We supply maintenance fitters and vehicle repair shops, who keep meeting nuts, studs and pipes too rusted or rounded for a spanner. We want locking pliers that hold such work unaided and then serve as the wrench that turns it.

1. **Work.** Hexagons from 10 to 24 mm across flats, and half-inch and three-quarter-inch pipe (21.3 and 26.7 mm outside). Worn corners must not stop it from gripping and turning.
2. **Grip.** At least 1,800 N on the work at any size in that range, for no more than 250 N of squeeze at the handles.
3. **Holding.** Once locked, it stays locked with no hand on it, and its size setting does not wander under load.
4. **Release.** One deliberate press of no more than 80 N frees it after a full-force grip, even when the tool has run dry of oil. It then opens by itself.
5. **Access.** The part of the jaws that goes round the work must fit a 10 mm gap.
6. **Size and mass.** No longer than 260 mm at its widest working setting, and no more than 450 g. It is carried in a tool roll all day.
7. **Bite.** Gripping surfaces of at least 45 HRC, so that they outlast ordinary bolt heads.
8. **Surroundings.** Damp workshops, road dirt and oily hands. Users may oil it, but will not take it apart.
9. **Volume and price.** 20,000 a year. This is a middle-priced trade tool: cost matters, but a tool that slips or bends comes back to us.

Processes and suppliers are open.

## Design

## What the work asks of the jaws

A worn hexagon has lost its corners but still has its flats, so the jaws should bear on flats. I size everything for 2,000 N on the work, a little over the 1,800 N asked.

| Jaw form | On a hexagon | Opening for 26.7 mm pipe | Result |
|---|---|---|---|
| Two parallel faces | two flats | 27 mm | only two places to hold a pipe against turning |
| 120° V and a nose | two neighbouring flats; the nose meets a corner | 29 mm | presses on the worn corner |
| 60° V and a nose | three alternate flats | 40 mm | chosen |

The 60° V costs opening, and each of its faces carries the full 2,000 N. In return, its beak hooks round the work. The beak has 19 mm of teeth and the other face 23 mm. A 10 mm hexagon touches about 9 mm from the V's point and a 26.7 mm pipe about 23 mm, both on teeth.

The jaw turns 22° between the settings for 10 mm and 28 mm, so its nose is round and toothed through 85°. Some tooth always faces the work.

## Getting 1,800 N from one squeeze

The nose stands 77 mm from the jaw's pivot, A. A plain lever would need a handle of 1,800 × 77 / 250 = 554 mm, against 260 mm for the whole tool. A toggle gives its force only near the end of its stroke, which is where the jaw needs it.

The moving handle turns on the jaw at B and pushes a 64 mm link from C, 26 mm from B. As B, C and the link's foot come into line, the leverage climbs steeply. With a 10 mm hexagon held, that line passes 30.3 mm from A:

- link force: 2,000 × 77 / 30.3 = 5.1 kN
- along the screw: 5.1 × cos 26° = 4.6 kN
- across the screw: 5.1 × sin 26° = 2.2 kN
- pivot A: 6.2 kN, the vector sum of the link and jaw forces

Larger work moves the line away from A and lowers the link force.

## Keeping the side load off the screw

An M8 screw in the fixed handle sets the size by moving the link's foot. If the foot bore on the screw alone, 2.2 kN would act 21 mm ahead of the threaded bush. On the thread's core that is 2,200 × 21 / 26.5 = about 1,750 MPa, and the screw would bend.

So the foot is a round of 6.8 mm radius, exactly the distance from the screw's axis to the inside of the handle's back. It turns in the corner between the two: the screw's flat tip takes the 4.6 kN and the back takes the 2.2 kN. The heel is crowned to the back's 5 mm inside radius, so it doesn't bear on two sharp edges.

The foot has no pin. The handle's lips guide the 4 mm link with 0.3 mm a side, and a 2 mm peg behind them keeps the foot in the channel.

The thread's lead angle is atan(1.25 / 22.6) = 3.2°. Oiled steel has a friction angle near 7°, so the setting stays.

## Locking and letting go

C passes the line by about 0.8 mm. There a hump on the link presses the release lever's nose onto the moving handle's floor, and that is the stop. The work's own reaction then holds the handle shut.

The hump has also tipped the lever by about 20°, which raises its tail. Pressing the tail pries the hump away. The nose is a cam: the hump first loads it about 6 mm off the pin, against 40 mm at the tail, and later near the tip for travel. A full press opens the handle by 9°.

A spring from the jaw to a tab in the fixed handle opens the jaw and keeps the foot on the screw. Stretched from 37 to 50 mm at 0.93 N/mm, it pulls about 12 N.

## One channel for two jaws

The fixed handle is a channel with a 6.3 mm gap at the front. The moving jaw's 6 mm plate turns there with 0.15 mm a side. The fixed jaw's 6.2 mm tang leaves 0.05 mm a side, which suits brazing. Both jaws thicken to 9 mm at the teeth.

At the inner end of the beak's teeth, the pipe's load gives 2,000 × 17 / (6.2 × 9.2² / 6) = about 390 MPa. That leaves out the notch effect of the tooth roots, which are drawn sharp and lie in tension. Their radius and peak stress have to be worked out for steel at 53 HRC.

From 16 mm behind A to the spring's tab the channel is 26 to 22 mm deep, and stops about 5 mm short of the locked moving handle. With only 17 mm at the spring's tab, its edges would carry an estimated 540 MPa at 2,000 N, against a core that yields near 1,000 MPa, and a squeeze of over about 320 N could bow it. The deeper walls move the worst place from the tab, with 81 N·m on a section modulus of 185 mm³, to 16 mm behind A, with 130 N·m on 480 mm³. That leaves 540 × (130 / 480) / (81 / 185) = about 335 MPa.

Each pivot rivet has a shoulder that bears on the far wall, so setting it can't pinch the joint. At A the 5.3 mm tenon carries 3,100 / 22 = 140 MPa in shear.

## Materials and processes at 20,000 a year

This volume pays for press tools and forging dies.

| Piece | Material | Process | What it asks of the shape |
|---|---|---|---|
| Both jaws | 42CrMo4 | drop forged, drilled, teeth broached, 53 HRC | 5° draft from a flat middle parting, round edges |
| Fixed handle | 16MnCr5, 2 mm | pressed, pierced, carburised | one thickness, gentle curves |
| Moving handle | C45, 1.5 mm | pressed, pierced, hardened | a soft joggle from jaw width to link width |
| Release lever | C45, 1.2 mm | pressed, pierced, hardened | flanges along its length |
| Toggle link | 16MnCr5, 4 mm | stamped, heel milled, carburised | rounded corners, half-sheared peg |
| Adjusting screw | 23MnB4 | cold headed, thread and knurl rolled, hardened | thread ends short of the collar |
| Three pivot rivets, lever pin | 23MnB4 | cold headed | shoulder and tenon |
| Threaded bush | C10C | cold formed, tapped after brazing | 8.5 mm of thread |
| Jaw rivet | C10C | cold headed, set flush | countersunk ends |
| Spring | spring steel, 0.8 mm | coiled | short open hooks |

All are nickel plated except the spring, which is zinc plated. The toggle link and the moving jaw's two pivot holes are also to get a bonded dry-lubricant film, not in the model yet, baked below their tempering heat, so that the pivots and lever nose don't depend on oil alone. The screw, rivets, pin and spring suit outside specialists, but all are made to drawing.

## Order of assembly

1. Lay the bush in the soft fixed handle, curl the sleeve round it and close the lips.
2. Slide in the fixed jaw, rivet it flush, braze, tap the bush, harden as one and plate.
3. Rivet the moving jaw at A and hook in the spring.
4. Put the link's foot in ahead of the lips and slide it back. Once riveted at C, it can't reach that place again.
5. Pin the lever into the moving handle, then rivet the handle at B and C.
6. Run in the screw, and oil the thread, pivots, foot and lever nose.

## Check against the brief

| Need | Verdict |
|---|---|
| 1. Work sizes | Met: teeth reach both ends of the range. Turning worn nuts: to be tested, once the bending that it adds to the jaws and fixed handle is worked out |
| 2. 1,800 N for 250 N | To be tested: I estimate 175 to 207 N of squeeze at 2,000 N, oiled |
| 3. Stays locked and set | Met as drawn: 0.8 mm past the line, 3.2° lead angle against 7° of friction. Tolerances on the hump, lever nose and handle floor must be set to keep C past the line |
| 4. Release at 80 N, opens itself | **Missed**: estimated 69 N well oiled, but 210 N once oil and film have gone. The spring opens it |
| 5. 10 mm gap | Met: 9 mm |
| 6. 260 mm, 450 g | Length met: 232 mm set for a 28 mm round. Mass not yet shown: 417 g as drawn, 444 g with a quarter more sheet in the fixed handle, and the foot's shoe and the screw's stop have still to be weighed |
| 7. 45 HRC | Met: 53 HRC specified |
| 8. Damp and dirt | To be tested: plated, but nothing is sealed |
| 9. Price | Not costed: tools, pieces and coatings have to be quoted and set against the buyer's target price |

Of the weak spots, the first three must be cured before release, and the model still lacks their cures (the film, the foot's shoe, the fixed handle's thicker sheet and the screw's stop); the last stays open until the buyer has answered:

- **Release.** It depends on oil at the pivots, foot and lever nose. The film is meant to keep friction near the oiled level once the oil has gone, but the foot also needs a close-fitting shoe to turn in, still to be worked out with the screw's tip and the handle's back, since its line contact on the screw's tip, at 0.418 × √(4,600 × 210,000 / (4 × 6.8)) = about 2,500 MPa, would soon rub the film off. The press and the film's life have to be tested dry at full grip, and the shoe will add a piece, and the film a coating step.
- **Fixed handle.** Its edges carry an estimated 335 MPa at 2,000 N, so a squeeze of over about 515 N could still bow it, and the strongest hands can give more. Its walls have no room to go deeper, so it needs thicker sheet, which gains strength only in step with its mass: a quarter more would stand about 640 N, for 27 g of the 33 g still free. The foot, lips and rivets have to be worked out again to suit, for the hardest squeeze a fitter can give.
- **Screw.** It has no outer stop and can be turned right out. It needs one, such as a ring set on its tip once it is through the bush; the room for that has to be worked out.
- **Reach.** Set for small work, the open handles measure about 130 mm across their outer faces at the tail. The hand starts further forward, while little force is needed. The buyer has to be asked whether that span suits the fitters; if not, the moving jaw's heel must stop the handle sooner, which costs jaw opening.

design.py (build123d, millimetres) builds the pieces and their assembly, and ends with product, the parts list, where each made piece names the folder of its shop programs. Its other words: bodies: what moves as one, the first standing still; joins: how the copies of a body hold; joints: a tree, each at 0 in the pose drawn; after: joints that move first; holds_by: the pair that keeps a setting, or hand, or load; stops: copies that meet at the end of a range; loops: pins that close a linkage; followers: pushed along until they touch; springs: their two ends; order: each copy with the way it comes from, and how far; show: about six seconds of the product at work; stands: false if it is held, hung or bolted down; set: formed after fitting; pushed: stays until it is moved on; yearly: how many are made in a year; spec: the ratings, loads, sizes and flows of such a product; turn: leaves its place by turning.

FILE: design.py
"""Parrot-jaw locking pliers. Pieces are drawn with X along the screw, Y toward the fixed handle's back and Z across the jaws."""
from math import atan2, cos, degrees, radians, sin, sqrt

from build123d import *


# Linkage: pivot A is the origin
PIVOT_A, PIVOT_B = Vector(0, 0), Vector(4, -38)
HANDLE_ANGLE = -42  # the moving handle, open
LINK_PIVOT, LEVER_PIVOT = Vector(23, 12), Vector(70, 8)  # in the moving handle, from B
LINK_LENGTH = 64  # from C to the centre of the link's round foot
SCREW_Y = 2
JAW_RIVET, SPRING_EYE = Vector(-21.5, 6.5), Vector(6, -15)
PIVOT_C = PIVOT_B + LINK_PIVOT.rotate(Axis.Z, HANDLE_ANGLE)
PIVOT_P = PIVOT_B + LEVER_PIVOT.rotate(Axis.Z, HANDLE_ANGLE)
FOOT = Vector(PIVOT_C.X + sqrt(LINK_LENGTH**2 - (SCREW_Y - PIVOT_C.Y) ** 2), SCREW_Y)
LINK_ANGLE = degrees(atan2(FOOT.Y - PIVOT_C.Y, FOOT.X - PIVOT_C.X))
LOCK, LEVER_LIFT, THROW = 59.8, 20, 9  # degrees: the handle closes until C is 0.8 past centre, the link's hump tips the lever, and the lever throws the handle back
TURNS_IN, TURNS_OUT = 2.5, 16  # of the screw: until the jaws lock hard on each other, and until the link's heel meets the neck
WIDE_TURNS, WIDE_LOCK = 11.5, 38.1  # the setting for a 28 mm round
CLAMP_FORCE = 2000  # newtons
NOSE, BEAK, FLANK = Vector(-77, -11), Vector(-86, 5.7), Vector(-62, 3.7)  # where the work bears: on the moving jaw, and on both sides of the hook's 60 degree V

# Jaws. Outlines are (x, y, corner radius); inside its web outline a jaw is PLATE thick, elsewhere PAD
PLATE, PAD, EYE_WEB = 6, 9, 3
SIDE_PLAY, BRAZE_GAP = 0.15, 0.05  # a side
TANG_PLATE = PLATE + 2 * (SIDE_PLAY - BRAZE_GAP)
DRAFT, STEP_DRAFT, EDGE_R, STEP_R = 5, 35, 0.8, 1.5
PANEL, PANEL_DEPTH = [(-7, -3.5, 1.5), (7, -3.5, 1.5), (7, 3.5, 1.5), (-7, 3.5, 1.5)], 0.6
FIXED_PANEL, MOVING_PANEL = Location((-43, 7), 0), Location((-32, -26), 25)
TANG = [(-26, -2, 20), (-16, 0.5, 5), (-7, 13, 2)]
FIXED_JAW = [*TANG, (-40, 16, 40), (-51.5, 16.2, 6), (-65, 35, 9), (-79, 35.3, 11), (-87.8, 21, 35), (-91.8, 5.5, 2.5), (-87.5, 3.5, 2), (-72.3, 25.7, 3), (-59, -2.3, 4)]
FIXED_WEB = [(-55.5, -6, 0), (-51, 3, 8), (-64, 30, 5), (-78.5, 31.5, 6), (-86, 20, 25), (-95, 7, 0), (-95, 45, 0), (0, 45, 0), (0, -6, 0)]
LUG = [(5, -8.5, 3), (9.6, 4.5, 7), (-3.4, 9.2, 7), (-12.7, -7, 8)]
JAW_HEEL = [(6.45, -49.1, 1)]  # the cut edge of the open handle's back lands on it
MOVING_JAW = [*LUG, (-52.5, -25, 4), (-72.8, -7.5, 7.5), (-80.3, -12, 3), (-74, -25, 25), (-58.5, -40.5, 9), (-27, -34.8, 55), *JAW_HEEL, (12.3, -35, 6.5), (4.8, -27.5, 8), (11, -15.5, 6)]
MOVING_WEB = [(-48, -20, 0), (-58, -32.5, 6), (-71.5, -18.8, 6), (-83, -21.5, 0), (-83, -55, 0), (25, -55, 0), (25, 15, 0), (-48, 15, 0)]
EYE_RELIEF, EYE_RELIEF_R, EYE_D = (9, -19.3), 8.7, 3
TOOTH_PITCH, TOOTH_DEPTH, TOOTH_LAND = 2.1, 0.9, 0.3
HOOK_TEETH, BEAK_TEETH = (Location((-69, 20), -65), 11), (Location((-86.5, 5.6), 55.5), 9)  # where the row starts, and its gaps
NOSE_TEETH = (Location((-68.7, -11.5), 145.5), 5, 17)  # and the degrees that it turns at each crest

# Pressed channels: the line of the back, rows of (x, half width, back sunk by, lips pinched by, depth), and the side view
FRAME_SHEET, SHEET, LEVER_SHEET, LINK_SHEET = 2, 1.5, 1.2, 4  # fixed handle, moving handle, lever and link
GRIP_HALF, BARREL_HALF, NOSE_HALF = 6.5, 7, 2.7
FRAME_HALF = PLATE / 2 + SIDE_PLAY + FRAME_SHEET
JAW_HALF, LINK_HALF = PLATE / 2 + SIDE_PLAY + SHEET, LINK_SHEET / 2 + SIDE_PLAY + SHEET
LEVER_HALF = GRIP_HALF - SHEET - 2 * SIDE_PLAY
FULCRUM_HALF = LEVER_HALF - 2 * SIDE_PLAY  # the lever is narrower at its pin, where its flanges swing in the handle's round floor
BACK_Y, BARREL_R = 10.8, BARREL_HALF - FRAME_SHEET
LIP_STEP, LIP_PINCH = 12.8, BARREL_R - LINK_SHEET / 2 - 2 * SIDE_PLAY  # the lips step in to the link, and are the ledge under its peg
SLEEVE_X, SLEEVE_LENGTH, BUSH_D, SEAM = 101, 8.5, 9.5, 0.4
FIXED_BACK = [(-35, 19.1, 0), (-1, 16.8, 120), (33, BACK_Y, 120), (115, BACK_Y, 0)]
FIXED_ROWS = [(-34, FRAME_HALF, 0, 0, 38), (5, FRAME_HALF, 0, 0, 32), (56, BARREL_HALF, 0, 0, 25),
              (64, BARREL_HALF, 0, LIP_PINCH, 25), (93, BARREL_HALF, 0, LIP_PINCH, 18.5), (SLEEVE_X + 0.5, 6.9, 1.9, LIP_PINCH, 18.5)]
FIXED_SIDE = [(-27, 22, 0), (-31.5, 17, 4), (-31.5, 5, 25), (-25, -10.5, 16), (-13, -15.8, 16), (16, -12, 90), (50, -11.5, 60), (70, -7, 20), (97.5, -7, 3), (SLEEVE_X, -2.5, 0), (SLEEVE_X, 22, 0)]  # deep ahead of the lips, against a hard squeeze, yet clear of the locked moving handle
TAB_X, TAB_LENGTH, TAB_WIDTH, TAB_ANGLE, TAB_R = 45, 9, 2.5, 55, 3  # spring tab
MOVING_BACK = [(-10, -13.3, 0), (39, 5.1, 65), (94, -6.3, 120), (120, -7.2, 0)]
MOVING_ROWS = [(-9, JAW_HALF, -4, 0, 26), (3, JAW_HALF, -4, 0, 26), (8.5, JAW_HALF, 0, 0, 26),
               (12.5, LINK_HALF, 0, 0, 26),  # the joggle runs along the pull
               (36, LINK_HALF, 0, 0, 22), (56, GRIP_HALF, 0, 0, 20), (118, GRIP_HALF, 0, 0, 20)]
MOVING_SIDE = [(-9.6, 2.7, 6.5), (22, 20.3, 16), (55, 15, 60), (69, 14.8, 22), (91, -2, 35), (115, -3.8, 4), (117.5, -12, 0), (11, -12, 0), (8, -2.8, 1), (-3.8, -9.1, 6.5)]
LEVER_NOSE = [(-23.5, 6.7, 0), (-16.2, 5.8, 8), (-8, 10.4, 7)]  # a cam: the hump bears near the pin while the lock is tight, then on the tip
LEVER_BACK = [*LEVER_NOSE, (2, 6, 25), (16, -2.3, 25), (37, -3.6, 15), (47, -11.5, 0)]  # from its pin
LEVER_ROWS = [(-23, NOSE_HALF, 0, 0, 14), (-15, NOSE_HALF, 0, 0, 14), (-2, FULCRUM_HALF, 0, 0, 14), (20, LEVER_HALF, 0, 0, 14), (46.5, LEVER_HALF, 0, 0, 14)]
LEVER_SIDE = [(-22.5, 11, 0), (-22.5, 5.15, 0.5), (-11, -0.5, 15), (-2, -3.6, 10), (15, -6.5, 30), (34, -6.3, 15), (43, -11.8, 1.5), (46, -9.5, 0), (46, 11, 0)]

# Screw: ISO metric M8 x 1.25; lengths from its flat tip
THREAD, PITCH, SCREW_LENGTH = 8, 1.25, 39.5
TIP_D, TIP_LENGTH, TIP_CONE = 6, 1.5, 1.8
COLLAR_D, COLLAR_H, COLLAR_CONE = 9.5, 1.5, 0.7
KNOB_D, KNOB_H, KNOB_CHAMFER = 15, 7, 0.8
KNURL_TEETH, KNURL_ANGLE, KNURL_DEPTH = 24, 30, 0.4

# Toggle link, from C toward its foot
FOOT_R = BACK_Y - FRAME_SHEET - SCREW_Y  # the foot's heel bears on the handle's back and its toe on the screw's tip


def round_foot(*corners):
    """Corners of lines that touch the foot, from (direction, degrees on to where the line touches, radius)."""
    return [(LINK_LENGTH + FOOT_R * cos(radians(a)) / cos(radians(h)), FOOT_R * sin(radians(a)) / cos(radians(h)), r) for a, h, r in corners]


LINK_FOOT = round_foot((140, 15, 2), *[(a, 40, FOOT_R - 0.01) for a in (85, 5, -75)], (-140, 25, 6))
HEEL = round_foot((125, 25, 0), (60, 40, FOOT_R), (-5, 25, 0))  # along this line the edge is crowned to the round of the back
CROWN_STOCK = 0.02  # leaves a land on the middle of the crown
LINK_SPUR = [(-12.4, 5.9, 2), (-4, 8.1, 12)]  # meets the moving handle's floor if that is pulled on, so the foot can't be drawn out of the lips
LINK = [*LINK_SPUR, (24.5, 6.7, 3), (27.5, 5.3, 2), (31, 6.6, 3), *LINK_FOOT, (42.5, -4.6, 18), (29, -15.2, 7), (21.5, -13.6, 5), (16.5, -7.5, 6), (-4, -6.7, 7)]
PEG, PEG_D, PEG_H = (LINK_LENGTH + 1.8, 0), 4, 2  # half-sheared peg that the lips hold in the channel

# Rivets and spring
PIVOT_D, PIN_D, PLAY = 6, 4, 0.15  # the holes that turn on them
RIVET_HOLES, PIN_HOLES = (PIVOT_D - PLAY, 5.3), (PIN_D - PLAY, 3)  # tight on the shank in the near wall, and on the tenon in the far one
RIVET_HEAD, PIN_HEAD, HEAD_ROUND = (8.2, 1.5), (5.8, 1), 0.8  # across and high; the rim's radius as a share of the height
FLUSH_HOLE, FLUSH_HEAD = 5, 7
FLUSH_RIVET = [(FLUSH_HOLE / 2, FRAME_HALF - (FLUSH_HEAD - FLUSH_HOLE) / 2), (FLUSH_HEAD / 2, FRAME_HALF), (FLUSH_HEAD / 2 - 0.2, FRAME_HALF + 0.1), (0, FRAME_HALF + 0.1)]
SPRING_D, SPRING_WIRE, SPRING_COILS, SPRING_FREE = 6, 0.8, 31, 37
HOOK_ARC = 245
SPRING_FROM, SPRING_TO = SPRING_EYE + Vector(0.4, 0.2), Vector(52.1, 6.3)
SPRING_LENGTH = (SPRING_TO - SPRING_FROM).length


def rounded(points, close=True):
    """A line through (x, y, corner radius) points."""
    radii = [p[2] for p in (points if close else points[1:-1])]
    with BuildLine(mode=Mode.PRIVATE) as line:
        FilletPolyline(*[p[:2] for p in points], radius=radii, close=close)
    return line.wire()


def outline(points):
    face = Face(rounded(points))
    return face if face.normal_at().Z > 0 else -face


def trough(half, sunk, pinch, depth, insets, slant, lipped):
    """A channel's section between two insets (solid, if there is one): a round back at the origin, walls along +x."""
    with BuildSketch(mode=Mode.PRIVATE) as section:
        for inset, mode in zip(insets, (Mode.ADD, Mode.SUBTRACT)):
            wall, lip, crown, step = half - inset, half - pinch - inset, sunk + inset * slant, LIP_STEP - 0.4 * inset
            with BuildLine():
                ThreePointArc((crown + wall, -wall), (crown, 0), (crown + wall, wall))
                for s in (1, -1):
                    bend = [(step - 1, s * wall), (step, s * wall), (step, s * lip), (step + 1, s * lip)] if lipped else []
                    (Bezier if lipped else Line)((crown + wall, s * wall), *bend, (depth, s * lip))
                Line((depth, lip), (depth, -lip))
            make_face(mode=mode)
    return section.face()


def crown_at(path, x):
    """The point of a channel's back at x."""
    return path.intersect(Plane.YZ.offset(x))[0].center()


def channel(back, rows, way, insets):
    """A channel that opens toward way * Y, blended from row to row."""
    path, spans = rounded(back, close=False), []
    for first, last in zip(rows, rows[1:]):
        sections = []
        for f in (0, 0.2, 0.4, 0.6, 0.8, 1):
            point = crown_at(path, first[0] + f * (last[0] - first[0]))
            sizes = [a + (b - a) * f * f * (3 - 2 * f) for a, b in zip(first[1:], last[1:])]
            section = trough(*sizes, insets, slant=1 / abs(path.tangent_at(point).X), lipped=last[3] > 0)
            sections.append(Plane(point, x_dir=(0, way, 0), z_dir=(1, 0, 0)) * section)
        spans.append(loft(sections, mode=Mode.PRIVATE).solid())
    return spans[0].fuse(*spans[1:], glue=True)


def pressing(back, rows, side, way, sheet):
    """A sheet channel trimmed to its side view."""
    with BuildPart(mode=Mode.PRIVATE) as shell:
        add(channel(back, rows, way, (0, sheet)))
        extrude(outline(side), 2 * BARREL_HALF, both=True, mode=Mode.INTERSECT)
    return shell.part


def stepped_hole(holes):
    """The holes for a shouldered rivet: the shank's in the near wall, the tenon's in the far one."""
    with BuildPart(mode=Mode.PRIVATE) as punches:
        for d, side in zip(holes, (Align.MIN, Align.MAX)):
            Cylinder(d / 2, 2 * BARREL_HALF, align=(Align.CENTER, Align.CENTER, side))
    return punches.part


def tab_line():
    """The middle of the spring tab. It leans rearward, so the spring's hook draws up to its root."""
    with BuildLine(mode=Mode.PRIVATE) as line:
        root = PolarLine((TAB_X - 0.5, BACK_Y - 0.6 * FRAME_SHEET), 1, 0)
        bend = JernArc(root @ 1, root % 1, TAB_R + FRAME_SHEET / 2, -TAB_ANGLE)
        PolarLine(bend @ 1, TAB_LENGTH - 0.5 - bend.length, -TAB_ANGLE)
    return line.wire()


def spring_tab():
    with BuildPart(mode=Mode.PRIVATE) as tab:
        with BuildSketch():
            trace(tab_line().edges(), FRAME_SHEET)
        extrude(amount=TAB_WIDTH / 2, both=True)
    return tab.part


def tab_window(floor):
    """What the lance opens in the back, down to the y of floor. Its end is round."""
    with BuildPart(mode=Mode.PRIVATE) as window:
        with BuildSketch(Plane.XZ.offset(-floor)) as slot, Locations((TAB_X, 0)):
            Rectangle(TAB_LENGTH, TAB_WIDTH + SEAM, align=(Align.MIN, Align.CENTER))
            fillet(slot.vertices().group_by(Axis.X)[-1], TAB_WIDTH / 2)
        extrude(amount=-2 * BACK_Y)
    return window.part


def pierced_body(rows, side):
    """The fixed handle's channel, with the spring tab and the holes for pivot A and the flush rivet."""
    with BuildPart(mode=Mode.PRIVATE) as body:
        add(pressing(FIXED_BACK, rows, side, -1, FRAME_SHEET))
        add(tab_window(0), mode=Mode.SUBTRACT)
        add(spring_tab())
        with Locations(PIVOT_A):
            add(stepped_hole(RIVET_HOLES), mode=Mode.SUBTRACT)
        with Locations([Plane(JAW_RIVET, z_dir=(0, 0, s)).offset(FRAME_HALF + 1).location for s in (1, -1)]):
            CounterSinkHole(FLUSH_HOLE / 2, FLUSH_HEAD / 2 + 1, FRAME_HALF, 90)
    return body.part


def make_fixed_handle():
    with BuildPart() as handle:
        add(pierced_body(FIXED_ROWS, FIXED_SIDE))
        with BuildSketch(Plane.YZ.offset(SLEEVE_X)), Locations((SCREW_Y, 0)):  # sleeve, curled round the bush
            Circle(BUSH_D / 2 + FRAME_SHEET)
            Circle(BUSH_D / 2, mode=Mode.SUBTRACT)
            Rectangle(BUSH_D, SEAM, align=(Align.MAX, Align.CENTER), mode=Mode.SUBTRACT)
        extrude(amount=SLEEVE_LENGTH)
    return handle.part


def make_threaded_bush():
    with BuildPart() as bush:
        with BuildSketch():
            Circle(BUSH_D / 2)
            Circle(THREAD / 2, mode=Mode.SUBTRACT)
        extrude(amount=SLEEVE_LENGTH)
    return bush.part


def relief(face, thickness):
    """The step that thins a forging within face to a thickness."""
    with BuildPart(mode=Mode.PRIVATE) as step:
        extrude(Pos(Z=thickness / 2) * face, PAD / 2)
        draft(step.faces().filter_by(Axis.Z, reverse=True), Plane.XY.offset(thickness / 2), -STEP_DRAFT)
        fillet(step.edges().group_by(Axis.Z)[0], STEP_R)
    return step.part


def forging(shape, web, plate, panel, *steps):
    """A jaw as it leaves the dies, which part at z = 0."""
    with BuildPart(mode=Mode.PRIVATE) as jaw:
        extrude(outline(shape), PAD / 2)
        draft(jaw.faces().filter_by(Axis.Z, reverse=True), Plane.XY, DRAFT)
        add(relief(outline(web), plate), mode=Mode.SUBTRACT)
        flanks = [f for f in jaw.faces() if f.bounding_box().min.Z < 0.1 < f.bounding_box().max.Z]
        fillet([e for f in flanks for e in f.edges() if e.bounding_box().min.Z > 0.1], EDGE_R)
        for step in (relief(panel * outline(PANEL), PLATE - 2 * PANEL_DEPTH), *steps):
            add(step, mode=Mode.SUBTRACT)
        mirror(about=Plane.XY)
    return jaw.part


def fixed_jaw_forging(stock=0):
    return forging(FIXED_JAW, FIXED_WEB, TANG_PLATE + 2 * stock, FIXED_PANEL)


def moving_jaw_forging(stock=0):
    return forging(MOVING_JAW, MOVING_WEB, PLATE + 2 * stock, MOVING_PANEL, relief(Pos(EYE_RELIEF) * Face(Wire.make_circle(EYE_RELIEF_R)), EYE_WEB))


def serration(start, gaps, turn=0):
    """The outline that cuts a row of teeth."""
    gap = [(TOOTH_LAND / 2, 0), (TOOTH_PITCH / 2, TOOTH_DEPTH), (TOOTH_PITCH - TOOTH_LAND / 2, 0)]
    crests = [start]
    for _ in range(gaps):
        crests.append(crests[-1] * Location((TOOTH_PITCH, 0), turn))
    back = [crests[-1] * Pos(2, -2), crests[gaps // 2] * Pos(0, -4), start * Pos(-2, -2)]
    return [p.position for p in back + [crest * Pos(p) for crest in crests[:-1] for p in gap]]


def make_fixed_jaw():
    with BuildPart() as jaw:
        add(fixed_jaw_forging())
        with BuildSketch():
            for row in (HOOK_TEETH, BEAK_TEETH):
                Polygon(*serration(*row), align=None)
        extrude(amount=PAD, both=True, mode=Mode.SUBTRACT)
        with Locations(JAW_RIVET):
            Hole(FLUSH_HOLE / 2)
    return jaw.part


def make_moving_jaw():
    with BuildPart() as jaw:
        add(moving_jaw_forging())
        with BuildSketch():
            Polygon(*serration(*NOSE_TEETH), align=None)
        extrude(amount=PAD, both=True, mode=Mode.SUBTRACT)
        with Locations(PIVOT_A, PIVOT_B):
            Hole(PIVOT_D / 2)
        with Locations(SPRING_EYE):
            Hole(EYE_D / 2)
    return jaw.part


def make_moving_handle():
    with BuildPart() as handle:
        add(pressing(MOVING_BACK, MOVING_ROWS, MOVING_SIDE, 1, SHEET))
        with Locations((0, 0), LINK_PIVOT):
            add(stepped_hole(RIVET_HOLES), mode=Mode.SUBTRACT)
        with Locations(LEVER_PIVOT):
            add(stepped_hole(PIN_HOLES), mode=Mode.SUBTRACT)
    return handle.part


def make_release_lever():
    with BuildPart() as lever:
        add(pressing(LEVER_BACK, LEVER_ROWS, LEVER_SIDE, -1, LEVER_SHEET))
        Hole(PIN_D / 2)
    return lever.part


def make_toggle_link():
    with BuildPart() as link:
        extrude(outline(LINK), LINK_SHEET / 2, both=True)
        Hole(PIVOT_D / 2)
        heel = rounded(HEEL, close=False)
        with BuildSketch(Plane(heel @ 0, x_dir=(0, 0, 1), z_dir=heel % 0)):
            Rectangle(1.5 * LINK_SHEET, 2)
            with Locations((0, BARREL_R - CROWN_STOCK)):
                Circle(BARREL_R, mode=Mode.SUBTRACT)
        sweep(path=heel, mode=Mode.SUBTRACT)
        for z, mode in ((LINK_SHEET / 2, Mode.ADD), (-LINK_SHEET / 2, Mode.SUBTRACT)):
            with BuildSketch(Plane.XY.offset(z)), Locations(PEG):
                Circle(PEG_D / 2)
            extrude(amount=PEG_H, mode=mode)
    return link.part


def make_adjusting_screw():
    tip, shank, collar, knob, top = TIP_D / 2, THREAD / 2, COLLAR_D / 2, KNOB_D / 2, SCREW_LENGTH + KNOB_H
    with BuildPart() as screw:
        with BuildSketch(Plane.XZ) as profile:
            Polygon((0, 0), (tip, 0), (tip, TIP_LENGTH), (shank, TIP_LENGTH + TIP_CONE), (shank, SCREW_LENGTH - COLLAR_H - COLLAR_CONE), (collar, SCREW_LENGTH - COLLAR_H),
                    (collar, SCREW_LENGTH), (knob, SCREW_LENGTH), (knob, top), (0, top), align=None)
            chamfer(profile.vertices().group_by(Axis.X)[-1], KNOB_CHAMFER)
        revolve(axis=Axis.Z)
        for lean in (KNURL_ANGLE, -KNURL_ANGLE):  # diamond knurl
            with Locations((0, 0, top - KNOB_H / 2)), PolarLocations(knob - KNURL_DEPTH, KNURL_TEETH), Locations(Rot(X=lean)):
                Box(1, 1, 1.5 * KNOB_H, rotation=(0, 0, -45), align=(Align.MIN, Align.MIN, Align.CENTER), mode=Mode.SUBTRACT)
    return screw.part


def rivet(holes, half, sheet, head):
    """A rivet as set through walls that stand half from the middle. Its shoulder bears on the far wall, so setting cannot pinch the joint."""
    with BuildPart(mode=Mode.PRIVATE) as pin:
        Cylinder(head[0] / 2, 2 * (half + head[1]))
        fillet(pin.edges().filter_by(GeomType.CIRCLE), HEAD_ROUND * head[1])
        Box(2 * head[0], 2 * head[0], 2 * half, mode=Mode.SUBTRACT)
        Cylinder(holes[1] / 2, 2 * half)
        with Locations((0, 0, sheet / 2)):
            Cylinder(holes[0] / 2, 2 * half - sheet)
    return pin.part


def make_pivot_rivet():
    return rivet(RIVET_HOLES, FRAME_HALF, FRAME_SHEET, RIVET_HEAD)


def make_handle_rivet():
    return rivet(RIVET_HOLES, JAW_HALF, SHEET, RIVET_HEAD)


def make_link_rivet():
    return rivet(RIVET_HOLES, LINK_HALF, SHEET, RIVET_HEAD)


def make_lever_pin():
    return rivet(PIN_HOLES, GRIP_HALF, SHEET, PIN_HEAD)

def make_jaw_rivet():
    with BuildPart() as pin:
        with BuildSketch(Plane.XZ):
            Polygon((0, 0), (FLUSH_RIVET[0][0], 0), *FLUSH_RIVET, align=None)
        revolve(axis=Axis.Z)
        mirror(about=Plane.XY)
    return pin.part


def make_spring():
    coil, mean = SPRING_D - 2 * SPRING_WIRE, SPRING_D - SPRING_WIRE
    with BuildPart() as spring:
        with BuildSketch(Plane.XY.offset(coil)):
            Circle(SPRING_D / 2)
            Circle(coil / 2, mode=Mode.SUBTRACT)
        extrude(amount=SPRING_LENGTH - 2 * coil)
        for z, way in ((SPRING_D / 2, 1), (SPRING_LENGTH - SPRING_D / 2, -1)):
            with BuildSketch(Plane.XY.offset(z)), Locations((mean / 2, 0)):
                Circle(SPRING_WIRE / 2)
            revolve(axis=Axis((0, 0, z), (0, way, 0)), revolution_arc=HOOK_ARC)
    return spring.part


POSE = Location((0, 0, KNOB_D / 2), (0, 0, 90))
ACROSS, ALONG, BACKWARD, INWARD = [0, 0, 1], [0, 1, 0], [-1, 0, 0], [1, 0, 0]
JAW_STEEL, STRIP_STEEL, BOLT_STEEL, SOFT_STEEL = "alloy steel 42CrMo4", "steel C45", "bolt steel 23MnB4", "cold-heading steel C10C"

CASE_STEEL = "case-hardening steel 16MnCr5"  # the fixed handle may as well be of 20CrMo, which is formed, carburised and tempered alike


def at(point):
    """Where a point of the pieces lies in the product."""
    return list((POSE * Pos(point)).position)


if __name__ == "__main__":
    assembly = Compound(children=[
        POSE * make_fixed_handle(),  # Fixed handle-1
        POSE * Location((SLEEVE_X, SCREW_Y, 0), (0, 90, 0)) * make_threaded_bush(),  # Threaded bush-1
        POSE * make_fixed_jaw(),  # Fixed jaw-1
        POSE * Pos(JAW_RIVET) * make_jaw_rivet(),  # Jaw rivet-1
        POSE * make_moving_jaw(),  # Moving jaw-1
        POSE * Location(PIVOT_B, HANDLE_ANGLE) * make_moving_handle(),  # Moving handle-1
        POSE * Location(PIVOT_P, HANDLE_ANGLE) * make_release_lever(),  # Release lever-1
        POSE * Location(PIVOT_C, LINK_ANGLE) * make_toggle_link(),  # Toggle link-1
        POSE * Location(FOOT + Vector(FOOT_R, 0), (0, 90, 0)) * make_adjusting_screw(),  # Adjusting screw-1
        POSE * Pos(PIVOT_A) * make_pivot_rivet(),  # Pivot rivet-1
        POSE * Pos(PIVOT_B) * make_handle_rivet(),  # Handle rivet-1
        POSE * Pos(PIVOT_C) * make_link_rivet(),  # Link rivet-1
        POSE * Pos(PIVOT_P) * make_lever_pin(),  # Lever pin-1
        POSE * Plane(SPRING_FROM, x_dir=(0, 0, 1), z_dir=SPRING_TO - SPRING_FROM).location * make_spring(),  # Spring-1
    ])

product = {
    "name": "Parrot-jaw locking pliers",
    "yearly": 20000,
    "pieces": {
        "Fixed handle": {"folder": "fixed_handle", "material": CASE_STEEL, "finish": "nickel", "set": True},
        "Threaded bush": {"folder": "threaded_bush", "material": SOFT_STEEL, "finish": "nickel",
                          "threads": [{"male": False, "d": THREAD, "pitch": PITCH, "from": [0, 0, 0], "to": [0, 0, SLEEVE_LENGTH]}]},
        "Fixed jaw": {"folder": "fixed_jaw", "material": JAW_STEEL, "finish": "nickel"},
        "Jaw rivet": {"folder": "jaw_rivet", "material": SOFT_STEEL, "finish": "nickel", "set": True},
        "Moving jaw": {"folder": "moving_jaw", "material": JAW_STEEL, "finish": "nickel"},
        "Moving handle": {"folder": "moving_handle", "material": STRIP_STEEL, "finish": "nickel"},
        "Release lever": {"folder": "release_lever", "material": STRIP_STEEL, "finish": "nickel"},
        "Toggle link": {"folder": "toggle_link", "material": CASE_STEEL, "finish": "nickel"},
        "Adjusting screw": {"folder": "adjusting_screw", "material": BOLT_STEEL, "finish": "nickel",
                            "threads": [{"male": True, "d": THREAD, "pitch": PITCH, "from": [0, 0, TIP_LENGTH], "to": [0, 0, SCREW_LENGTH - COLLAR_H - 2 * PITCH]}]},
        "Pivot rivet": {"folder": "pivot_rivet", "material": BOLT_STEEL, "finish": "nickel", "set": True},
        "Handle rivet": {"folder": "handle_rivet", "material": BOLT_STEEL, "finish": "nickel", "set": True},
        "Link rivet": {"folder": "link_rivet", "material": BOLT_STEEL, "finish": "nickel", "set": True},
        "Lever pin": {"folder": "lever_pin", "material": BOLT_STEEL, "finish": "nickel", "set": True},
        "Spring": {"folder": "spring", "material": "spring steel", "finish": "zinc steel"},
    },
    "bodies": {
        "frame": ["Fixed handle-1", "Threaded bush-1", "Fixed jaw-1", "Jaw rivet-1", "Pivot rivet-1"],
        "jaw": ["Moving jaw-1"],
        "handle": ["Moving handle-1", "Handle rivet-1", "Link rivet-1", "Lever pin-1"],
        "link": ["Toggle link-1"],
        "lever": ["Release lever-1"],
        "screw": ["Adjusting screw-1"],
    },
    "joins": [
        ["Threaded bush-1", "Fixed handle-1", "braze"],  # copper, in the furnace, before hardening
        ["Fixed jaw-1", "Fixed handle-1", "braze"],
        ["Jaw rivet-1", "Fixed handle-1", "stake"],
        ["Pivot rivet-1", "Fixed handle-1", "stake"],
        ["Handle rivet-1", "Moving handle-1", "stake"],
        ["Link rivet-1", "Moving handle-1", "stake"],
        ["Lever pin-1", "Moving handle-1", "stake"],
    ],
    "joints": [
        {"name": "adjust", "type": "screw", "on": "frame", "moves": "screw", "at": at(FOOT), "axis": ALONG, "pitch": PITCH, "range": [-360 * TURNS_IN, 360 * TURNS_OUT], "after": {"squeeze": 0}},  # turned further, it leaves the link and unscrews right out
        {"name": "jaw", "type": "hinge", "on": "frame", "moves": "jaw", "at": at(PIVOT_A), "axis": ACROSS},
        {"name": "squeeze", "type": "hinge", "on": "jaw", "moves": "handle", "at": at(PIVOT_B), "axis": ACROSS, "range": [0, LOCK]},  # at the setting drawn; from 65 at the narrowest to 30 at the widest
        {"name": "toggle", "type": "hinge", "on": "handle", "moves": "link", "at": at(PIVOT_C), "axis": ACROSS},
        {"name": "release", "type": "hinge", "on": "handle", "moves": "lever", "at": at(PIVOT_P), "axis": ACROSS, "range": [0, LEVER_LIFT], "holds_by": "hand"},
    ],
    "stops": [
        {"joint": "squeeze", "at": 0, "between": ["Moving handle-1", "Moving jaw-1"]},
        {"joint": "squeeze", "at": LOCK, "between": ["Toggle link-1", "Release lever-1"]},  # the link's hump presses the lever's nose onto the handle's floor
        {"joint": "release", "at": 0, "between": ["Release lever-1", "Moving handle-1"]},
        {"joint": "release", "at": LEVER_LIFT, "between": ["Release lever-1", "Moving handle-1"]},
    ],
    "loops": [{"between": ["link", "screw"], "type": "ball", "at": at(FOOT), "axis": ACROSS}],  # no pin: spring and work press the round foot on the screw's tip and the handle's back, and the lips guide it
    "followers": [{"joint": "release", "between": ["Release lever-1", "Toggle link-1"], "pushed": True}],
    "springs": [{"copy": "Spring-1", "from": ["jaw", at(SPRING_FROM)], "to": ["frame", at(SPRING_TO)]}],
    "order": [
        {"put": ["Threaded bush-1"]},
        {"put": ["Fixed handle-1"], "from": BACKWARD, "travel": 25},  # open and still soft; its lips are closed and its sleeve curled here, before brazing, hardening and plating
        {"put": ["Fixed jaw-1"], "from": INWARD, "travel": 40},
        {"put": ["Jaw rivet-1"], "from": ACROSS, "travel": 20},
        {"put": ["Moving jaw-1"], "from": INWARD, "travel": 40},
        {"put": ["Pivot rivet-1"], "from": ACROSS, "travel": 20},
        {"put": ["Spring-1"], "from": INWARD, "travel": 30},  # hooked in the eye, then stretched onto the tab
        {"put": ["Toggle link-1"], "turn": {"at": at(FOOT), "axis": ACROSS, "angle": 20}, "path": [[1.5, -14, 0], [4, -4, 0], [24, 0, 0]]},  # the peg goes in ahead of the lips, further forward than the riveted link can reach
        {"group": "grip", "steps": [
            {"put": ["Moving handle-1"]},
            {"put": ["Release lever-1"], "from": [-1, 1, 0], "travel": 30},
            {"put": ["Lever pin-1"], "from": ACROSS, "travel": 20}]},
        {"put": ["@grip"], "from": INWARD, "travel": 40},
        {"put": ["Handle rivet-1", "Link rivet-1"], "from": ACROSS, "travel": 20},
        {"put": ["Adjusting screw-1"], "from": ALONG, "travel": 50},  # then its thread, the pivots, the foot and the lever's nose are oiled
    ],
    "show": [
        {"move": {"squeeze": LOCK}, "seconds": 1.2},
        {"move": {"squeeze": LOCK - THROW, "release": 0}, "seconds": 0.6},
        {"move": {"squeeze": 0}, "seconds": 0.6},
        {"move": {"adjust": 360 * WIDE_TURNS, "squeeze": 0}, "seconds": 1.8},
        {"move": {"squeeze": WIDE_LOCK}, "seconds": 1},
        {"move": {"squeeze": WIDE_LOCK - THROW, "release": 0}, "seconds": 0.5},
        {"move": {"squeeze": 0}, "seconds": 0.5},
    ],
    "stands": False,
    "spec": {
        "size": [None, 218, KNOB_D],
        "grams": 417,
        "work": [{"drive": "squeeze", "by": "hand", "out": "jaw", "travel": 17.5, "newtons": CLAMP_FORCE * NOSE.length}],  # the jaw is loaded only in the handle's last 13 degrees, where the hand gives about 180 N
        "loads": [{"on": "Fixed jaw-1", "newtons": CLAMP_FORCE, "way": [-0.57, -0.82, 0], "at": at(BEAK)},
                  {"on": "Fixed jaw-1", "newtons": CLAMP_FORCE, "way": [-0.43, 0.9, 0], "at": at(FLANK)},
                  {"on": "Moving jaw-1", "newtons": CLAMP_FORCE, "way": INWARD, "at": at(NOSE)}],
    },
}
